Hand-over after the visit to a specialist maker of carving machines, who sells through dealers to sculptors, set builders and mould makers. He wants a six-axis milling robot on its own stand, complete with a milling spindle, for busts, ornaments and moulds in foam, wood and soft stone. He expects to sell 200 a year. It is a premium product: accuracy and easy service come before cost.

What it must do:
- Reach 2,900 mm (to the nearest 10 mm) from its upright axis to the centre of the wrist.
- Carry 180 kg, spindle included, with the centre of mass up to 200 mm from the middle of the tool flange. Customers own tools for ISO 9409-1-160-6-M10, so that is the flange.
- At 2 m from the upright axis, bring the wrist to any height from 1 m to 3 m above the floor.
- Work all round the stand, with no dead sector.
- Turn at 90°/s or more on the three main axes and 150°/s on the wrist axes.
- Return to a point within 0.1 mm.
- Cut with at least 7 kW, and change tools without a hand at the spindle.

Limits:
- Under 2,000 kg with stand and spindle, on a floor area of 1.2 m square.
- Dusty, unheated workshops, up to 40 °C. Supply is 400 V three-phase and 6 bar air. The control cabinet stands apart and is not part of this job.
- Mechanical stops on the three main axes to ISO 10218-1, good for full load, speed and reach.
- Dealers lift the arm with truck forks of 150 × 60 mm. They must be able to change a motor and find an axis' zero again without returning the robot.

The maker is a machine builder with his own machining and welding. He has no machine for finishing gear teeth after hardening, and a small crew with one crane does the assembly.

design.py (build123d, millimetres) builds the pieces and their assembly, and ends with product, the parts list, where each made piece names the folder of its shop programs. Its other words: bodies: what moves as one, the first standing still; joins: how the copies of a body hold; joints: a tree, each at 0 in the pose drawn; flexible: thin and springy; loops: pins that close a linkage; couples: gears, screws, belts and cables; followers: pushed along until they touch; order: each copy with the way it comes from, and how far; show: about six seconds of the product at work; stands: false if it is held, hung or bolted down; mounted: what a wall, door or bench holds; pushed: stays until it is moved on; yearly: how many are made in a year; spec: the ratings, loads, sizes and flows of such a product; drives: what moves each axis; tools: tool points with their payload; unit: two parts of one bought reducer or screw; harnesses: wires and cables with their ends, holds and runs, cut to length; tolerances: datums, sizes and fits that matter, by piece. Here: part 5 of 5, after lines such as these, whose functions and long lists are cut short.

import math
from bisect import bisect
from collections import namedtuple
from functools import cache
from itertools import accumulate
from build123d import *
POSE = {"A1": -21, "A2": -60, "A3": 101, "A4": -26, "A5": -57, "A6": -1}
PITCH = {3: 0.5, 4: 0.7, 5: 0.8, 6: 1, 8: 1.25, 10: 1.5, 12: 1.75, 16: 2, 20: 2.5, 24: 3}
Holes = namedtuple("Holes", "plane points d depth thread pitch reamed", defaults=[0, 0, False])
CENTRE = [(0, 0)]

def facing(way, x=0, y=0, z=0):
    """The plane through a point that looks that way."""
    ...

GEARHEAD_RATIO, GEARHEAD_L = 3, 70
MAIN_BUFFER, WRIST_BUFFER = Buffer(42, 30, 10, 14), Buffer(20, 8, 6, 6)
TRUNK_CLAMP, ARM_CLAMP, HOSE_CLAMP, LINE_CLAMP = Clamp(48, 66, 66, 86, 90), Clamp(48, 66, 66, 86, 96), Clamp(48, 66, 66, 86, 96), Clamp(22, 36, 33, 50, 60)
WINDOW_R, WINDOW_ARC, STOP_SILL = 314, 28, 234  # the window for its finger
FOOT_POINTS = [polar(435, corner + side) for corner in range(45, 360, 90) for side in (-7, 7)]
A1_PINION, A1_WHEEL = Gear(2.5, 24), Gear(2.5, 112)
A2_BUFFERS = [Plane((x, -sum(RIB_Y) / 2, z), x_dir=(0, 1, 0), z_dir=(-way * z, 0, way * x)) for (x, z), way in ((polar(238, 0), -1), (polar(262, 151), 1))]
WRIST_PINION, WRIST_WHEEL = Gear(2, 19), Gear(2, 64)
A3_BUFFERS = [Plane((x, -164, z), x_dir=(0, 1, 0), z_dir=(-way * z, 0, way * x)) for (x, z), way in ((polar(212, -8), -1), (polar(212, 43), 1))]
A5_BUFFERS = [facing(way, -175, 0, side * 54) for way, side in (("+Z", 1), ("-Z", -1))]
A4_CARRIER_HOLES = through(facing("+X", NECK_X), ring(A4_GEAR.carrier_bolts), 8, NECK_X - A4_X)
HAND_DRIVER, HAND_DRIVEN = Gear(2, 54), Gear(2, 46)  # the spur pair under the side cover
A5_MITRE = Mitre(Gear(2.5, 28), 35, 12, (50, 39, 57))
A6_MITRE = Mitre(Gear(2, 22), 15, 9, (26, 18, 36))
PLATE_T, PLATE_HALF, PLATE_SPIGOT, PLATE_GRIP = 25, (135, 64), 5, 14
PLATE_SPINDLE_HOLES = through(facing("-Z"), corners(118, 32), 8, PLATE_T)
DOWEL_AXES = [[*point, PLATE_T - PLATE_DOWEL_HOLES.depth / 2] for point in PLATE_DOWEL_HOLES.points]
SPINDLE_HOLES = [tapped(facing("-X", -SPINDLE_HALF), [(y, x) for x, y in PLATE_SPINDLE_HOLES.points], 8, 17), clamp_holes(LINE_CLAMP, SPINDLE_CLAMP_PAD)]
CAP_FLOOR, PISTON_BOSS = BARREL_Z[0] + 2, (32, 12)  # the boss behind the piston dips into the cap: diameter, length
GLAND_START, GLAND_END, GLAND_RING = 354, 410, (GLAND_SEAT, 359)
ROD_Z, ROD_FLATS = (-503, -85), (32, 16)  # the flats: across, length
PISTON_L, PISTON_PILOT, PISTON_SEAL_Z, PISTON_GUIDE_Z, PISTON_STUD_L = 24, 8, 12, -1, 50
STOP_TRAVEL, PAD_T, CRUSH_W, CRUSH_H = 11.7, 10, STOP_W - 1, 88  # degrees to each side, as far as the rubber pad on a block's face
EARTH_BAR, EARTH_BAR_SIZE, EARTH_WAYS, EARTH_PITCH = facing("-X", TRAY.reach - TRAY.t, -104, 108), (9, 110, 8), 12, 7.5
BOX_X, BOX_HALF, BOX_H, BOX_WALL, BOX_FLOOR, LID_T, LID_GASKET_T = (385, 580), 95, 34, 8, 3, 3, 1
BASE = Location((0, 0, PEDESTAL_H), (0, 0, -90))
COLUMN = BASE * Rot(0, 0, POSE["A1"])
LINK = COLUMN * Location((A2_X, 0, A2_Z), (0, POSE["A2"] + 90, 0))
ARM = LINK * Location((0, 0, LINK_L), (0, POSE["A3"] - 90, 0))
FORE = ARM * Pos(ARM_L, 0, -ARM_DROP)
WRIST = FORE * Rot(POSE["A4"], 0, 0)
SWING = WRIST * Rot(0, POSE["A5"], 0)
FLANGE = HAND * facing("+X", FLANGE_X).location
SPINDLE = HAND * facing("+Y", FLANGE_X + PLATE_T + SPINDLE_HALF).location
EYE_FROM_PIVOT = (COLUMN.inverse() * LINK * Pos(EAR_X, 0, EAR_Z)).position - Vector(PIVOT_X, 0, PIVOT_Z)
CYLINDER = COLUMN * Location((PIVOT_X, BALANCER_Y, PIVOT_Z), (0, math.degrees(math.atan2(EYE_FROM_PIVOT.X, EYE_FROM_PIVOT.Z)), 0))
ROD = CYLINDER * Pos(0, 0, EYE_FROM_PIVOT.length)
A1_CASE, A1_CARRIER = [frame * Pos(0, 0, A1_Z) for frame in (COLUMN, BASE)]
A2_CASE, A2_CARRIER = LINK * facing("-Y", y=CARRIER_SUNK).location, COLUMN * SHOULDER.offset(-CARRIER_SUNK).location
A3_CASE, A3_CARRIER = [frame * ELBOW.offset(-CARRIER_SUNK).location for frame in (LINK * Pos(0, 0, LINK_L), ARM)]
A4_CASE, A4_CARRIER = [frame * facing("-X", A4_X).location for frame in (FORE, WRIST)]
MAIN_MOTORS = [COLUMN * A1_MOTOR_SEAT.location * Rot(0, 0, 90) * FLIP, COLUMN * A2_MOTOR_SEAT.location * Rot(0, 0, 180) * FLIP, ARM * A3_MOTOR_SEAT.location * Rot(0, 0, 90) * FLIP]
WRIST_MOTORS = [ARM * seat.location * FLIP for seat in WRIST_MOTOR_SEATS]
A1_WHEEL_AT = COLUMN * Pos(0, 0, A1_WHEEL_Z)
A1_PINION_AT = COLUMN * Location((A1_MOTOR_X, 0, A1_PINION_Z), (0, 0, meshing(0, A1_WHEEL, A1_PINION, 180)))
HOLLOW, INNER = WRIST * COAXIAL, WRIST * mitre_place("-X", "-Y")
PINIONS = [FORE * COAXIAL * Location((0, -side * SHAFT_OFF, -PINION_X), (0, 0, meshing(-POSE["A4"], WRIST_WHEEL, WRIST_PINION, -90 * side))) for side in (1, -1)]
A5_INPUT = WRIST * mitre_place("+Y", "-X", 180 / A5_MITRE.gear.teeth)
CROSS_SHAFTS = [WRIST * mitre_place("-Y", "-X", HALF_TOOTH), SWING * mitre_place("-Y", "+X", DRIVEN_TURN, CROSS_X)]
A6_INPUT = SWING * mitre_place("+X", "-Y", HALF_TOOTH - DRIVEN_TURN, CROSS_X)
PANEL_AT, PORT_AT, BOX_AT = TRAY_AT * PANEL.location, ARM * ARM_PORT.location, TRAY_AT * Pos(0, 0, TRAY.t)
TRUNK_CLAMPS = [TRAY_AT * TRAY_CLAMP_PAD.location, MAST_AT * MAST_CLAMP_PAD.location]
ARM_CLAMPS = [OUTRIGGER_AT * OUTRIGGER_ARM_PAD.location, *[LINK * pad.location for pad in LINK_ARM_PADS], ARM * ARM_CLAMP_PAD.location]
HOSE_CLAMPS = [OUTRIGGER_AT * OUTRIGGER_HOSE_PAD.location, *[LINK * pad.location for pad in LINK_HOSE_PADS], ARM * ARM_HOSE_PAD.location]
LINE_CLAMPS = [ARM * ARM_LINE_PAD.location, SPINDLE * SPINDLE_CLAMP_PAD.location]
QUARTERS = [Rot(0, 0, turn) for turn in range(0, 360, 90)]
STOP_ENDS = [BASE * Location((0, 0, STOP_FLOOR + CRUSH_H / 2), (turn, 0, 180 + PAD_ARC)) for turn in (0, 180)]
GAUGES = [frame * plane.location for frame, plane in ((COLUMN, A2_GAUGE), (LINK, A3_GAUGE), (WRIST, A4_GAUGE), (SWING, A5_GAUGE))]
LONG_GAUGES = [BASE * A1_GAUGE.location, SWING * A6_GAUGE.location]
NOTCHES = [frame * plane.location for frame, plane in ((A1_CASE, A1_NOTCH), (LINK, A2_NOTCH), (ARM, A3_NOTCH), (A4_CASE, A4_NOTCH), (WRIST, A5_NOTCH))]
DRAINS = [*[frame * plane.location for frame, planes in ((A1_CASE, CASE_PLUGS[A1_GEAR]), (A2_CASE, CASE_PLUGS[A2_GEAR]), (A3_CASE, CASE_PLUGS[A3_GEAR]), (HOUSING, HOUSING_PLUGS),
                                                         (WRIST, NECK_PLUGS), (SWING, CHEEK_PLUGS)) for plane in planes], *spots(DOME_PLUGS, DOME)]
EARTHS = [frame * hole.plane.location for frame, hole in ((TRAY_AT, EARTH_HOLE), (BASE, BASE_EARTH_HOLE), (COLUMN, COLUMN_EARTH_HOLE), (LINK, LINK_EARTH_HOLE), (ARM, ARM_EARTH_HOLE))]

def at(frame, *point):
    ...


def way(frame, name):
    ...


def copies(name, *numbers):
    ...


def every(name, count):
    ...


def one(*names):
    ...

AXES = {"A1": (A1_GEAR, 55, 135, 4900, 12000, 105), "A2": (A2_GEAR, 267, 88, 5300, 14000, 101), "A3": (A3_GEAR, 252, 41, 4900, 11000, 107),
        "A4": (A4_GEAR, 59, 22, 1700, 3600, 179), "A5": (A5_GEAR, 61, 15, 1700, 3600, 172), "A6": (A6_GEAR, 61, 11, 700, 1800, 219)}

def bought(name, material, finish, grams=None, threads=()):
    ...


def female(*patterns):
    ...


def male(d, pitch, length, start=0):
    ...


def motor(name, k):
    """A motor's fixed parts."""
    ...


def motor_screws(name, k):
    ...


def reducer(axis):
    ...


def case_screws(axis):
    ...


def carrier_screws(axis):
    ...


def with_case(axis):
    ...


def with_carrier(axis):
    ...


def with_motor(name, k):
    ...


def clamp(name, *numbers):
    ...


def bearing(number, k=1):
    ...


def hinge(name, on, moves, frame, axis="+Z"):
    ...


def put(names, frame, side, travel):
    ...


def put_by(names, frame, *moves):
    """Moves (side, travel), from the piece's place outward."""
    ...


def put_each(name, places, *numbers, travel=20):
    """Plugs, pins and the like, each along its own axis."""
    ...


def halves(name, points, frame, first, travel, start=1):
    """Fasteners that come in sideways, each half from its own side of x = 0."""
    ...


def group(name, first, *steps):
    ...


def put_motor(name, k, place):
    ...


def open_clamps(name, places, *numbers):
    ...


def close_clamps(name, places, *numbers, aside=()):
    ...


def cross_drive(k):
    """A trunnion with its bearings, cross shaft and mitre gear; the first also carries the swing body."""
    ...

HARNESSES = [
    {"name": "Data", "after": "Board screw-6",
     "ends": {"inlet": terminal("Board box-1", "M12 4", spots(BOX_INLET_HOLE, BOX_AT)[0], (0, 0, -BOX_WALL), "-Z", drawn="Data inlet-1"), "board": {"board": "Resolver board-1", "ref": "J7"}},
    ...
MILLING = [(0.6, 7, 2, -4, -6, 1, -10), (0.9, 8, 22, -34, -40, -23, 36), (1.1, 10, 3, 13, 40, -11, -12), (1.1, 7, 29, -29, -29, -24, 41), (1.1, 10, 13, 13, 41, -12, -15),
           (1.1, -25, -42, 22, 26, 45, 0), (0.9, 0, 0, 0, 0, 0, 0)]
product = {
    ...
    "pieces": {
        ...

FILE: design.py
        **{f"{name} buffer": bought(f"polyurethane stop buffer {b.d} x {b.height}, stud M{b.size}", "TPU", "#e8e4d4 plastic", grams, male(b.size, PITCH[b.size], b.stud))
           for name, b, grams in (("Stop", MAIN_BUFFER, 70), ("Wrist", WRIST_BUFFER, 6))},
        "Crush block": bought(f"pre-crushed aluminium honeycomb, 40 N/mm2, cut to {CRUSH_W} x {CRUSH_H} x 120", "aluminium", "aluminium", 200),
        "Sleeve set screw": {"bought": "ISO4026 M5x6"}, "Coupling set screw": {"bought": "ISO4026 M5x6"},
        "Base bolt": {"bought": "ISO4017 M24x110"}, "Base nut": {"bought": "ISO4032 M24"}, "Base washer": {"bought": "ISO7089 M24"},
        "Base pin": bought("hardened and ground locating pin 20 x 50", "steel", "steel"), "Base diamond pin": bought("hardened and ground diamond locating pin 20 x 50", "steel", "steel"),
        **{name: bought(f"hardened and ground {kind}", "steel", "steel") for name, kind in (("Flange pin", "diamond locating pin 10 x 24"), ("Spindle pin", "locating pin 8 x 20"),
                                                                                            ("Spindle diamond pin", "diamond locating pin 8 x 20"), ("Wrist pin", "diamond locating pin 8 x 20"))},
        **{f"Spindle {part}": bought("air-cooled spindle motor 380 V 8 kW 24000 rpm, ISO 30, with 24 V fan", material, finish, grams, threads)
           for part, material, finish, grams, threads in (("body", "aluminium", "aluminium", 17500, female(*SPINDLE_HOLES)), ("fan", "PA6", "black plastic", 600, ()),
                                                          ("terminal box", "aluminium", "aluminium", 500, ()), ("shaft", "steel", "steel", 5400, ()))},
        "Tool holder": bought("collet chuck ISO 30 ER32", "steel", "steel", 700), "Cutter": bought("HSS ball-nose cutter 16 x 100", "steel", "steel"),
        "Motor inlet": bought("heavy-duty panel socket, size 24B, 6 modules of 3 x 40 A (to 6 mm2) and 4 x 10 A (to 2.5 mm2), frame with leading earth contact (to 10 mm2)",
                              "aluminium", "grey paint", 420),
        "Earth bar": bought(f"earth terminal bar, {EARTH_WAYS} ways, 1 to 10 mm2", "brass", "brass"),
        "Round inlet": bought("M23 panel feed-through socket", "brass", "nickel", 70, male(20, 1.5, 14)),
        "A6 inlet": bought("M17 panel feed-through socket", "brass", "nickel", 40, male(16, 1, 14)),
        "Signal inlet": bought("M17 panel feed-through socket, 8 signal contacts", "brass", "nickel", 40, male(16, 1, 14)),
        "Data inlet": bought("M12 panel socket, A-coded, 4 contacts, IP67", "brass", "nickel", 20, male(16, 1.5, BOX_WALL)),
        "Cable gland": bought("EMC cable gland M12x1.5, cable 3 to 6.5, IP68", "brass", "nickel", 12, male(12, 1.5, 6)),
        "Air inlet": bought("push-in bulkhead fitting 8", "brass", "nickel", 30, male(14, 1, 14)),
        **{f"{name} inlet nut": bought(f"panel nut M{d}x{pitch}", "brass", "nickel", threads=female(Holes(facing("+Z", z=4), CENTRE, d, 4, 4, pitch)))
           for name, d, pitch in (("Round", 20, 1.5), ("A6", 16, 1), ("Signal", 16, 1), ("Air", 14, 1))},
        "Board spacer": bought("spacer sleeve 3.2 x 6 x 5", "brass", "brass"),
        **{f"{name} clamp": bought(f"half of a pipe clamp DIN 3015, {size.bore}", "PP", "black plastic")
           for name, size in (("Trunk", TRUNK_CLAMP), ("Conduit", ARM_CLAMP), ("Hose", HOSE_CLAMP), ("Line", LINE_CLAMP))},
    },
    "bodies": {
        "base": one("Base"),
        "column": [*one("Column", "Bearing 6910 outer", "Tube seal", "O-ring 415", "Stop dog", "Trunk bracket", "Outrigger", "Balancer pin", "Pivot lock screw"), *with_case("A1"), *with_carrier("A2"),
                   *with_motor("Main motor", 1), *with_motor("Main motor", 2), *every("Stop dog screw", 4), *every("Trunk bracket screw", 2), *every("Outrigger screw", 2),
                   *every("Keeper washer", 2), *every("Keeper screw", 2), *every("Oil plug", 2), *clamp("Trunk", 2), *clamp("Conduit", 1), *clamp("Hose", 1),
                   "Drain plug-1", "Notch pin-1", "Gauge cartridge-1", "Earth screw-3", "Input seal-1"],
        "link arm": ["Link arm-1", "Balancer pin-2", "Ear lock screw-1", *with_case("A2"), *with_case("A3"), *every("Stop buffer", 2), *clamp("Conduit", 2, 3), *clamp("Hose", 2, 3),
                     *copies("Drain plug", 2, 3, 4, 5), "Notch pin-2", "Gauge cartridge-2", "Earth screw-4"],
        "arm": [*one("Arm", "Wrist housing", "Pressure ring", "Wrist pin"), *with_carrier("A3"), *with_case("A4"), *with_motor("Main motor", 3), *with_motor("Wrist motor", 1), *with_motor("Wrist motor", 2),
                *with_motor("A6 motor", 1), *one("A6 gearhead case", "A6 gearhead bearing", "A6 gearhead seal"), "Input seal-2",
                *every("Bearing 6004 outer", 2), *every("Bearing 6005 outer", 2), "Bearing 6907 outer-2", *copies("Stop buffer", 3, 4), *copies("Drain plug", 6, 7), *copies("Notch pin", 3, 4),
                "Earth screw-5", *every("Wrist unit screw", 2), *every("Pinion seal", 2), "Socket plate-1", *every("Socket plate screw", 4), *every("A6 inlet", 2),
                *every("A6 inlet nut", 2), *clamp("Conduit", 4), *clamp("Hose", 4), *clamp("Line", 1)],
        "wrist": [*one("Wrist body", "Bearing sleeve", "Bearing 6907 outer", "Trunnion", "Bearing 6816 inner"), *with_carrier("A4"), *with_carrier("A5"), *every("Trunnion screw", 4),
                  *every("Bearing 6002 outer", 2), *every("Sleeve screw", 6), *one("O-ring 120", "O-ring 130"), *every("Wrist buffer", 2), *copies("Drain plug", 8, 9), "Gauge cartridge-3", "Notch pin-5"],
        "swing": [*one("Swing body", "A5 cover", "Side cover", "Bearing 6816 outer"), *with_case("A5"), *with_case("A6"), *every("Side cover screw", 8), "Trunnion-2",
                  *copies("Trunnion screw", 5, 6, 7, 8), *copies("Bearing 6002 outer", 3, 4), "Oil plug-3", *copies("Drain plug", 10, 11, 12, 13), "Gauge cartridge-4", "Long gauge cartridge-2",
                  *one("Side gasket", "Swing seal", "O-ring 151"), *every("O-ring 185", 2), *every("A5 case washer", 12)],
        "flange": [*one("Tool flange", "Flange pin", "Spindle plate", "Spindle body", "Spindle fan", "Spindle terminal box"), *with_carrier("A6"), *every("Plate screw", 6),
                   *every("Spindle screw", 4), *one("O-ring 45", "Spindle pin", "Spindle diamond pin"), *clamp("Line", 2)],
        "spindle": one("Spindle shaft", "Tool holder", "Cutter"),
        "A1 input": [*one("A1 reducer input", "A1 wheel"), *every("A1 wheel screw", 12)],
        "A1 rotor": one("Main motor rotor", "A1 pinion", "Bearing 6910 inner", "Circlip 50"),
        "A2 rotor": ["Main motor rotor-2", "A2 reducer input-1"],
        "A3 rotor": ["Main motor rotor-3", "A3 reducer input-1"],
        "A4 input": one("A4 reducer input", "A4 wheel"),
        **{f"A{3 + k} rotor": [f"A{3 + k} pinion-1", *[f"{name}-{k}" for name in ("Wrist motor rotor", "Long shaft", "Key 6", "Circlip 20", "Sleeve set screw")],
                               f"Bearing 6004 inner-{k}", f"Bearing 6005 inner-{k}", *copies("Shaft sleeve", 2 * k - 1, 2 * k)] for k in (1, 2)},
        "A5 input": ["A5 reducer input-1", "A5 mitre gear-2", "Circlip 35-2"],
        "A5 shaft": [*one("A5 hollow shaft", "A5 wheel", "A5 mitre gear", "Circlip 35", "Needle bearing"), *every("Key 8", 2), *every("Shim 35", 2), *every("Bearing 6907 inner", 2)],
        "A6 input": ["A6 reducer input-1", "A6 mitre gear-4", "Mitre circlip-4"],
        **{f"A6 cross shaft {k}": [f"Cross shaft-{k}", f"A6 {wheel} wheel-1", f"A6 mitre gear-{k + 1}", *copies("Key 5", 2 * k + 1, 2 * k + 2), *copies("Shim 15", 2 * k - 1, 2 * k),
                                   *copies("Bearing 6002 inner", 2 * k - 1, 2 * k), f"Mitre circlip-{k + 1}", f"Circlip 15-{k + 1}"] for k, wheel in ((1, "driving"), (2, "driven"))},
        "A6 rotor": one("A6 motor rotor", "A6 gearhead input"),
        "A6 shaft": [*one("A6 gearhead output", "A6 coupling", "A6 shaft", "A6 mitre gear", "Mitre circlip", "Circlip 15"), *every("Key 5", 2), *every("Coupling set screw", 2), "Shim 15-5"],
        "cylinder": [*one("Cylinder eye", "Pivot bush", "Cylinder cap", "Cylinder barrel", "Manifold", "Gland", "Rod seal", "O-ring 60", "Pressure gauge"), *every("Gland screw", 4),
                     *every("Accumulator", 2), *one("Rupture disc", "Filling valve", "Breather", "Wiper", "Back-up ring"), *every("Rod guide ring", 2)],
        "rod": [*one("Piston rod", "Piston", "Piston seal", "Piston guide ring", "Piston stud", "Rod stud", "Rod eye"), "Pivot bush-2"],
        "trailing stop": one("Trailing stop"),
    },
    "joins": [
        # MAG welds
        *[[wall, plate, "weld"] for wall in every("Pedestal wall", 4) for plate in one("Pedestal sole", "Pedestal top")],
        *[[f"Pedestal wall-{k + 1}", f"Pedestal wall-{(k + 1) % 4 + 1}", "weld"] for k in range(4)],
        *[[f"Pedestal gusset-{k + 1}", other, "weld"] for k in range(8) for other in ("Pedestal sole-1", f"Pedestal wall-{k // 2 + 1}")],
        *[[f"Pedestal gusset-{k + 9}", other, "weld"] for k in range(8) for other in ("Pedestal top-1", f"Pedestal wall-{-(k // 2) % 4 + 1}")],
        [*one("Cylinder eye", "Cylinder cap"), "weld"], [*one("Cylinder cap", "Cylinder barrel"), "weld"], [*one("Cylinder barrel", "Manifold"), "weld"],
        *[[f"Shaft sleeve-{k}", f"Long shaft-{(k + 1) // 2}", "weld"] for k in range(1, 5)],
        *[[f"Crush block-{k}", other, "glue"] for k in (1, 2) for other in (f"Stop pad-{k}", "Base-1")],
        *[[*one(*pair), "press"] for pair in (("Bearing 6910 inner", "A1 pinion"), ("Bearing 6910 outer", "Column"), ("Tube seal", "Column"), ("Pivot bush", "Cylinder eye"),
                                              ("Bearing 6816 inner", "Trunnion"), ("Bearing 6816 outer", "Swing body"), ("Bearing 6907 outer", "Bearing sleeve"),
                                              ("Needle bearing", "A5 hollow shaft"), ("A4 wheel", "A4 reducer input"), ("A5 wheel", "A5 hollow shaft"),
                                              ("A5 mitre gear", "A5 hollow shaft"), ("Swing seal", "Swing body"), ("A6 driving wheel", "Cross shaft"), ("Flange pin", "Tool flange"),
                                              ("Base pin", "Pedestal top"), ("Base diamond pin", "Pedestal top"), ("Wrist pin", "Wrist housing"), ("Tube liner", "Cable tube"),
                                              ("Spindle pin", "Spindle plate"), ("Spindle diamond pin", "Spindle plate"))],
        *[[f"Notch pin-{k}", copy, "press"] for k, copy in enumerate(one("A1 reducer case", "Link arm", "Arm", "A4 reducer case", "Wrist body"), 1)],
        ["Bearing 6907 outer-2", "Wrist housing-1", "press"], ["A5 mitre gear-2", "A5 reducer input-1", "press"], ["A6 mitre gear-4", "A6 reducer input-1", "press"],
        ["A6 driven wheel-1", "Cross shaft-2", "press"], ["Pivot bush-2", "Rod eye-1", "press"], *[[f"Input seal-{k}", f"A{k + 1} reducer carrier-1", "press"] for k in (1, 2)],
        *[[*pair, "press"] for k in (1, 2) for pair in ((f"Bearing 6907 inner-{k}", "A5 hollow shaft-1"), (f"A6 mitre gear-{k + 1}", f"Cross shaft-{k}"), (f"Pinion seal-{k}", "Wrist housing-1"))],
        *[[*pair, "press"] for k in (1, 2) for number in (6004, 6005) for pair in zip(bearing(number, k), (f"A{3 + k} pinion-1", "Wrist housing-1"))],
        *[[*pair, "press"] for k in range(1, 5) for pair in zip(bearing(6002, k), (f"Cross shaft-{(k + 1) // 2}", f"Trunnion-{(k + 1) // 2}"))],
        [*one("Tool holder", "Spindle shaft"), "press"], [*one("Cutter", "Tool holder"), "press"],
    ],
    "joints": [
        hinge("A1", "base", "column", A1_CASE), hinge("A2", "column", "link arm", LINK, "+Y"), hinge("A3", "link arm", "arm", ARM, "+Y"),
        hinge("A4", "arm", "wrist", WRIST, "+X"), hinge("A5", "wrist", "swing", SWING, "+Y"), hinge("A6", "swing", "flange", FLANGE),
        hinge("spindle", "flange", "spindle", SPINDLE),
        *[hinge(name, on, name, frame) for name, on, frame in (
            ("A1 input", "column", A1_WHEEL_AT), ("A1 rotor", "column", A1_PINION_AT), ("A2 rotor", "column", A2_CARRIER), ("A3 rotor", "arm", A3_CARRIER),
            ("A4 input", "arm", A4_CASE), ("A4 rotor", "arm", PINIONS[0]), ("A5 input", "wrist", A5_INPUT), ("A5 shaft", "arm", HOLLOW), ("A5 rotor", "arm", PINIONS[1]),
            ("A6 input", "swing", A6_INPUT), ("A6 cross shaft 2", "swing", CROSS_SHAFTS[1]), ("A6 cross shaft 1", "swing", CROSS_SHAFTS[0]), ("A6 shaft", "wrist", INNER),
            ("A6 rotor", "arm", INNER))],
        {**hinge("balancer swing", "column", "cylinder", CYLINDER, "+Y"), "range": [-8, 22]},
        {"name": "balancer stroke", "type": "slide", "on": "cylinder", "moves": "rod", "at": at(CYLINDER, 0, 0, GLAND_END), "axis": way(CYLINDER, "+Z"),
         "range": [round(z - ROD_Z[0] - EYE_FROM_PIVOT.length, 2) for z in (CAP_FLOOR + PISTON_L, GLAND_START - PISTON_PILOT)]},
        {**hinge("trailing stop", "base", "trailing stop", BASE * Pos(0, 0, STOP_SILL)), "range": [-STOP_TRAVEL, STOP_TRAVEL]},
    ],
    "loops": [{"between": ["rod", "link arm"], "at": at(ROD, 0, 0, 0), "axis": way(LINK, "+Y")}],
    "followers": [{"joint": "trailing stop", "between": one("Trailing stop", "Stop dog"), "pushed": True}],
    "couples": [
        *[{"follows": follower, "drive": axis, "ratio": AXES[axis][1], "between": one(f"{axis} reducer input", f"{axis} reducer {output}"), "unit": True}
          for axis, follower, output in (("A1", "A1 input", "carrier"), ("A2", "A2 rotor", "case"), ("A3", "A3 rotor", "case"), ("A4", "A4 input", "carrier"),
                                         ("A5", "A5 input", "case"), ("A6", "A6 input", "carrier"))],
        *[{"follows": follower, "drive": driver, "ratio": -wheel.teeth / pinion.teeth, "between": between} for follower, driver, pinion, wheel, between in (
            ("A1 rotor", "A1 input", A1_PINION, A1_WHEEL, one("A1 pinion", "A1 wheel")),
            ("A4 rotor", "A4 input", WRIST_PINION, WRIST_WHEEL, one("A4 pinion", "A4 wheel")),
            ("A5 shaft", "A5 input", A5_MITRE.gear, A5_MITRE.gear, copies("A5 mitre gear", 1, 2)),
            ("A5 rotor", "A5 shaft", WRIST_PINION, WRIST_WHEEL, one("A5 pinion", "A5 wheel")),
            ("A6 cross shaft 2", "A6 input", A6_MITRE.gear, A6_MITRE.gear, copies("A6 mitre gear", 3, 4)),
            ("A6 cross shaft 1", "A6 cross shaft 2", HAND_DRIVER, HAND_DRIVEN, one("A6 driving wheel", "A6 driven wheel")),
            ("A6 shaft", "A6 cross shaft 1", A6_MITRE.gear, A6_MITRE.gear, copies("A6 mitre gear", 1, 2)))],
        {"follows": "A6 rotor", "drive": "A6 shaft", "ratio": GEARHEAD_RATIO, "between": one("A6 gearhead input", "A6 gearhead output"), "unit": True},
    ],
    "drives": [
        *[{"joint": axis, "by": [f"{name} stator-{k}", f"{name} rotor-{k}"], **dict(zip(("rated", "peak", "speed"), AXES[axis][3:])), "brake": True, **coupled}
          for axis, name, k, coupled in (("A1", "Main motor", 1, {}), ("A2", "Main motor", 2, {}), ("A3", "Main motor", 3, {}), ("A4", "Wrist motor", 1, {}),
                                         ("A5", "Wrist motor", 2, {"with": "A4"}), ("A6", "A6 motor", 1, {"with": "A4"}))],
        {"joint": "spindle", "by": one("Spindle body", "Spindle shaft"), "rated": 6.4, "peak": 7.6, "speed": 144000},
    ],
    "tools": [{"on": "Tool flange-1", "at": at(FLANGE, 0, 0, 0), "payload_kg": 180}],
    "harnesses": HARNESSES,
    # the two holes for the spindle's pins are reamed in one set-up
    "tolerances": {"Spindle plate": {"general": "ISO 2768-mK", "datums": [[0, 0, PLATE_T], *DOWEL_AXES],
                                     "features": [{"at": point, "size": "H7", "position": 0.04} for point in DOWEL_AXES]}},
    "order": [
        # pedestal
        {"put": ["Pedestal sole-1"]}, *[put(wall, BASE, "+Z", 1200) for wall in every("Pedestal wall", 4)], put("Pedestal top-1", BASE, "+Z", 50),
        *[put(copies("Pedestal gusset", 2 * k + 1, 2 * k + 2, -2 * k % 8 + 9, -2 * k % 8 + 10), side, "+X", 220) for k, side in enumerate(QUARTERS)], put(one("Base pin", "Base diamond pin"), BASE, "+Z", 40),
        # A1, built upside down on the column
        group("A1 gear", reducer("A1"), put("A1 wheel-1", BASE, "+Z", 30), put(every("A1 wheel screw", 12), BASE, "+Z", 40), put("O-ring 415-1", BASE, "+Z", 60),
              *put_each("Drain plug", DRAINS, 1), *put_each("Notch pin", NOTCHES, 1)),
        group("cable tube", "Cable tube-1", put("O-ring 145-1", BASE, "+Z", 260), put("Tube liner-1", BASE, "+Z", 290)),
        group("A1 pinion", "A1 pinion-1", put(bearing(6910), BASE, "+Z", 160), put("Circlip 50-1", BASE, "+Z", 160)),
        group("turntable", "Column-1", put("Tube seal-1", BASE, "-Z", 80), put("@A1 pinion", BASE, "-Z", 220), put(every("Keeper washer", 2), BASE, "-Z", 80),
              put(every("Keeper screw", 2), BASE, "-Z", 80), put("@A1 gear", BASE, "-Z", 80), put(case_screws("A1"), BASE, "-Z", 120),
              put("Stop dog-1", BASE, "-Z", 60), put(every("Stop dog screw", 4), BASE, "-Z", 140), put("@cable tube", BASE, "-Z", 270), put("Base-1", BASE, "-Z", 120),
              put(carrier_screws("A1"), BASE, "-Z", 260)),
        put("@turntable", BASE, "+Z", 60), put(every("Base washer", 8), BASE, "+Z", 20), put(every("Base bolt", 8), BASE, "+Z", 120),
        *halves("Base washer", FOOT_POINTS, BASE, ("-Z", 200), 300, 9), *halves("Base nut", FOOT_POINTS, BASE, ("-Z", 200), 300), put(every("Oil plug", 2), BASE, "+Z", 20),
        *[step for k in (1, 2) for step in (group(f"crush block {k}", f"Crush block-{k}", put(f"Stop pad-{k}", STOP_ENDS[k - 1], "-Y", 20)),
                                            put_by([f"@crush block {k}"], BASE, ("+Z", 91), ("-X", 260)))],
        put_by(["Trailing stop-1"], BASE, ("+Z", 91), ("-X", 260)),
        group("stop cover", "Stop cover-1", put("Grease nipple-1", BASE, "+Z", 20)),
        put("@stop cover", BASE, "-X", 180), put(every("Stop cover screw", 4), BASE, "+Z", 25),
        *put_motor("Main motor", 1, MAIN_MOTORS[0]),  # bedded in flange sealant, which is left off
        # A2 and A3
        group("link arm", "Link arm-1", put(reducer("A2"), LINK, "+Y", 120), put(case_screws("A2"), LINK, "+Y", 90), put(reducer("A3"), LINK, "+Y", 80),
              put(case_screws("A3"), LINK, "+Y", 70), *[put(f"Stop buffer-{k + 1}", LINK * plane.location, "+Z", 20) for k, plane in enumerate(A2_BUFFERS)],
              put(every("Input seal", 2), LINK, "+Y", 260), *put_each("Drain plug", DRAINS, 2, 3, 4, 5), *put_each("Notch pin", NOTCHES, 2)),
        put("@link arm", LINK, "-Y", 250), put(carrier_screws("A2"), LINK, "+Y", 200), *put_motor("Main motor", 2, MAIN_MOTORS[1]),
        group("arm", "Arm-1", *put_each("Notch pin", NOTCHES, 3)),
        put("@arm", ARM, "+Y", 260), put("Pressure ring-1", ARM, "+Y", 260), put(carrier_screws("A3"), ARM, "+Y", 260), *put_motor("Main motor", 3, MAIN_MOTORS[2]),
        *[put(f"Stop buffer-{k + 3}", ARM * plane.location, "+Z", 20) for k, plane in enumerate(A3_BUFFERS)],
        # the wrist drive; the A4 case, the A6 gearhead and the first trunnion are bedded in flange sealant, which is left off
        group("A4 gear", reducer("A4"), put("A4 wheel-1", FORE, "-X", 30), put("A5 hollow shaft-1", FORE, "+X", 200), put("Needle bearing-1", FORE, "+X", 20),
              put("Key 8-2", HOLLOW, "+X", 20), put("A5 wheel-1", FORE, "-X", 50), put("Shim 35-2", FORE, "-X", 20), put("Bearing sleeve-1", FORE, "+X", 220),
              put(every("Sleeve screw", 6), FORE, "+X", 220), put(bearing(6907, 1), FORE, "+X", 40), put("Shim 35-1", FORE, "+X", 30), put("Key 8-1", HOLLOW, "+X", 20),
              put("A5 mitre gear-1", FORE, "+X", 30), put("Circlip 35-1", FORE, "+X", 20), put("O-ring 120-1", FORE, "+X", 230), *put_each("Notch pin", NOTCHES, 4)),
        group("A6 shaft", "A6 shaft-1", put("Key 5-2", INNER, "+X", 20)),
        group("A6 drive", [*motor("A6 motor", 1), "A6 motor rotor-1"], put([f"A6 gearhead {part}-1" for part in ("case", "bearing", "seal", "input", "output")], FORE, "+X", 40),
              put("A6 coupling-1", FORE, "+X", 40), put("@A6 shaft", FORE, "+X", 40), put(every("Coupling set screw", 2), INNER, "-X", 20)),
        *[group(f"long shaft {k}", f"Long shaft-{k}", put(f"Shaft sleeve-{2 * k - 1}", FORE, "+X", 20), put(f"Shaft sleeve-{2 * k}", FORE, "-X", 20),
                put(f"Sleeve set screw-{k}", place, "-X", 10)) for k, place in enumerate(PINIONS, 1)],
        *[group(f"wrist pinion {k}", f"A{3 + k} pinion-1", put(bearing(6005, k), FORE, "-X", 110)) for k in (1, 2)],
        group("wrist drive", "Wrist housing-1", put(bearing(6907, 2), FORE, "+X", 110), *[put(f"@wrist pinion {k}", FORE, "+X", 200) for k in (1, 2)],
              put(every("Pinion seal", 2), FORE, "-X", 90), *[put(bearing(6004, k), FORE, "-X", 80) for k in (1, 2)],
              put(every("Circlip 20", 2), FORE, "-X", 70), *[put(f"Key 6-{k + 1}", place, "+X", 10) for k, place in enumerate(PINIONS)],
              put("@A4 gear", FORE, "+X", 170), put(every("Wrist unit screw", 2), FORE, "+X", 60), put("Wrist pin-1", FORE, "-X", 20),
              put("@A6 drive", FORE, "-X", 460), put(motor_screws("A6 motor", 1), FORE, "-X", 260), put("Circlip 15-1", FORE, "+X", 30), put("Shim 15-5", FORE, "+X", 30),
              put_by(["Key 5-1"], INNER, ("+X", 4), ("-Z", 30)), put("A6 mitre gear-1", FORE, "+X", 30), put("Mitre circlip-1", FORE, "+X", 15),
              *[put(f"@long shaft {k}", FORE, "-X", 200) for k in (1, 2)]),
        put("@wrist drive", FORE, "+X", 1000), put(case_screws("A4"), FORE, "+X", 200),
        *put_motor("Wrist motor", 1, WRIST_MOTORS[0]), *put_motor("Wrist motor", 2, WRIST_MOTORS[1]),
        group("socket plate", "Socket plate-1", put(every("A6 inlet", 2), PORT_AT, "+Z", 20), put(every("A6 inlet nut", 2), PORT_AT, "-Z", 20)),
        put("@socket plate", PORT_AT, "+Z", 30), put(every("Socket plate screw", 4), PORT_AT, "+Z", 20),
        # the hand
        group("wrist body", "Wrist body-1", *put_each("Notch pin", NOTCHES, 5)), put("@wrist body", WRIST, "+X", 260),
        *halves("A4 carrier screw", [p[::-1] for p in A4_CARRIER_HOLES.points], WRIST * Rot(0, -90, 0), ("-Z", 45), 130), put("Swing body-1", SWING, "+X", 220),
        group("A5 gear", reducer("A5"), put("A5 mitre gear-2", SWING, "-Y", 30), put(["Circlip 35-2", "O-ring 130-1", "O-ring 185-1"], SWING, "-Y", 100), put("O-ring 185-2", SWING, "+Y", 20)),
        put("@A5 gear", SWING, "+Y", 120), put(carrier_screws("A5"), SWING, "+Y", 100), put("A5 cover-1", SWING, "+Y", 30), put(every("A5 case washer", 12), SWING, "+Y", 20), put(case_screws("A5"), SWING, "+Y", 55),
        put("Swing seal-1", SWING, "-Y", 70), *cross_drive(1), *cross_drive(2), put("A6 driving wheel-1", SWING, "-Y", 40), put("A6 driven wheel-1", SWING, "-Y", 40),
        put(copies("Circlip 15", 2, 3), SWING, "-Y", 20), put("Side gasket-1", SWING, "-Y", 20), put("Side cover-1", SWING, "-Y", 20), put(every("Side cover screw", 8), SWING, "-Y", 30),
        group("A6 gear", reducer("A6"), put("A6 mitre gear-4", SWING, "-X", 30), put(["Mitre circlip-4", "O-ring 151-1"], SWING, "-X", 50)),
        put("@A6 gear", SWING, "+X", 70), put(case_screws("A6"), SWING, "+X", 70), put("O-ring 45-1", SWING, "+X", 10),
        group("tool flange", "Tool flange-1", put("Flange pin-1", FLANGE, "+Z", 20)), put("@tool flange", SWING, "+X", 20), put(carrier_screws("A6"), SWING, "+X", 50),
        put("Oil plug-3", SWING, "+Y", 20), *put_each("Drain plug", DRAINS, *range(6, 14)), *put_each("Wrist buffer", [WRIST * plane.location for plane in A5_BUFFERS], 1, 2),
        *put_each("Gauge cartridge", GAUGES, 1, 2, 3, 4, travel=40), *put_each("Long gauge cartridge", LONG_GAUGES, 1, travel=90), put_by(["Long gauge cartridge-2"], SWING, ("-X", 85), ("+Z", 120)),
        # the balancer, which is filled once it is pinned
        group("gland", "Gland-1", put("Rod seal-1", ROD, "-Z", 40), put(every("Rod guide ring", 2), ROD, "-Z", 50), put("Wiper-1", ROD, "+Z", 20),
              put("Back-up ring-1", ROD, "-Z", 20), put("O-ring 60-1", ROD, "-Z", 20)),
        group("piston", "Piston-1", put("Piston seal-1", ROD, "-Z", 40), put("Piston guide ring-1", ROD, "+Z", 20), put("Piston stud-1", ROD, "+Z", 40)),
        group("rod", "Piston rod-1", put("@gland", ROD, "-Z", 280), put("@piston", ROD, "-Z", 40)),
        group("rod eye", "Rod eye-1", put("Pivot bush-2", ROD, "+Y", 60), put("Rod stud-1", ROD, "-Z", 40)),
        group("balancer", "Cylinder eye-1", put("Cylinder cap-1", ROD, "+Z", 20), put("Cylinder barrel-1", ROD, "+Z", 20), put("Manifold-1", ROD, "+Z", 30),
              put("Pivot bush-1", ROD, "+Y", 60), put("Breather-1", ROD, "+X", 20), put("@rod", ROD, "+Z", 300), put(every("Gland screw", 4), ROD, "+Z", 60),
              put("@rod eye", ROD, "+Z", 40), put(every("Accumulator", 2), ROD, "-Z", 15), put("Rupture disc-1", ROD, "+X", 20), put("Filling valve-1", ROD, "-X", 20),
              put("Pressure gauge-1", ROD, "-Y", 20)),
        put("@balancer", ROD, "-X", 400), put(every("Balancer pin", 2), ROD, "-Y", 170), put("Pivot lock screw-1", COLUMN, "+Z", 80), put("Ear lock screw-1", LINK, "-X", 55),
        # the spindle
        group("spindle plate", "Spindle plate-1", put(one("Spindle pin", "Spindle diamond pin"), FLANGE, "+Z", 20)),
        put("@spindle plate", FLANGE, "+Z", 20), put(every("Plate screw", 6), FLANGE, "+Z", 50),
        put(one("Spindle body", "Spindle fan", "Spindle terminal box", "Spindle shaft"), FLANGE, "+Z", 20), *halves("Spindle screw", PLATE_SPINDLE_HOLES.points, FLANGE, ("-Z", 45), 100),
        group("tool", "Tool holder-1", put("Cutter-1", SPINDLE, "+Z", 50)), put("@tool", SPINDLE, "+Z", 60),
        # connectors, board and harness
        put("Trunk bracket-1", BASE, "+Z", 200), put(every("Trunk bracket screw", 2), BASE, "+Z", 30), put("Outrigger-1", COLUMN, "-Y", 100), put(every("Outrigger screw", 2), BASE, "+Z", 30),
        *put_each("Earth screw", EARTHS, 2, 3, 4, 5), *open_clamps("Trunk", TRUNK_CLAMPS, 2), *open_clamps("Conduit", ARM_CLAMPS, 1, 2, 3, 4),
        *open_clamps("Hose", HOSE_CLAMPS, 2, 3, 4), *open_clamps("Line", LINE_CLAMPS, 1, 2),
        group("box", "Board box-1", put(every("Cable gland", 6), BASE, "+X", 20), put("Data inlet-1", BASE, "-X", 20)),
        group("tray", "Connector tray-1", put_by(["@box"], BASE, ("+X", 20), ("+Z", 170)), put(every("Board spacer", 6), BASE, "+Z", 40), put("Resolver board-1", BASE, "+Z", 40),
              put(every("Board screw", 6), BASE, "+Z", 40), put([*one("Motor inlet", "Round inlet", "Signal inlet"), *every("Air inlet", 2)], BASE, "-X", 30),
              put(every("Inlet screw", 4), BASE, "-X", 40), put([*one("Round inlet nut", "Signal inlet nut", "Earth screw"), *every("Air inlet nut", 2)], BASE, "+X", 20),
              put("Earth bar-1", BASE, "+X", 20), put(every("Earth bar screw", 2), BASE, "+X", 20),
              put("Tray nut-1", BASE, "-X", 20), *open_clamps("Trunk", TRUNK_CLAMPS, 1), *close_clamps("Trunk", TRUNK_CLAMPS, 1), put(copies("Tray nut", 2, 3), BASE, "-Z", 20)),
        put_by(["@tray"], BASE, ("+Z", 8), ("-X", 260)), *[put_by([screw], BASE, ("+Z", 60), (side, 400)) for screw, side in zip(every("Tray screw", 2), ("+Y", "-Y"))],
        *[put_by(names, BASE, ("+Z", lift), ("-Y", 400)) for names, lift in ((["Box gasket-1"], 1), (["Box lid-1"], 1), (every("Lid screw", 8), 12))],
        *close_clamps("Trunk", TRUNK_CLAMPS, 2), *close_clamps("Conduit", ARM_CLAMPS, 1, 2, 3, 4), *close_clamps("Hose", HOSE_CLAMPS, 2, 3, 4), *close_clamps("Line", LINE_CLAMPS, 1, 2),
        put("Hose clamp-1", BASE, "+Z", 400), *close_clamps("Hose", HOSE_CLAMPS, 1, aside=[("+X", 60), ("-Z", 300)]),
        put("Connector hood-1", BASE, "-X", 220), put(copies("Hood screw", 1, 2), BASE, "+Y", 20), put(copies("Hood screw", 3, 4), BASE, "-Y", 20),
    ],
    "show": [{"move": {**dict(zip(POSE, turns)), "spindle": 1440 * k}, "seconds": seconds} for k, (seconds, *turns) in enumerate(MILLING, 1)],
    "stands": False,
    "mounted": ["Pedestal sole-1"],
    "spec": {"grams": 1688000, "volts": 400, "mates": [["Tool flange-1", "PCD 160"]], "loads": [{"in": "Cylinder barrel-1", "bar": 275}]},
}
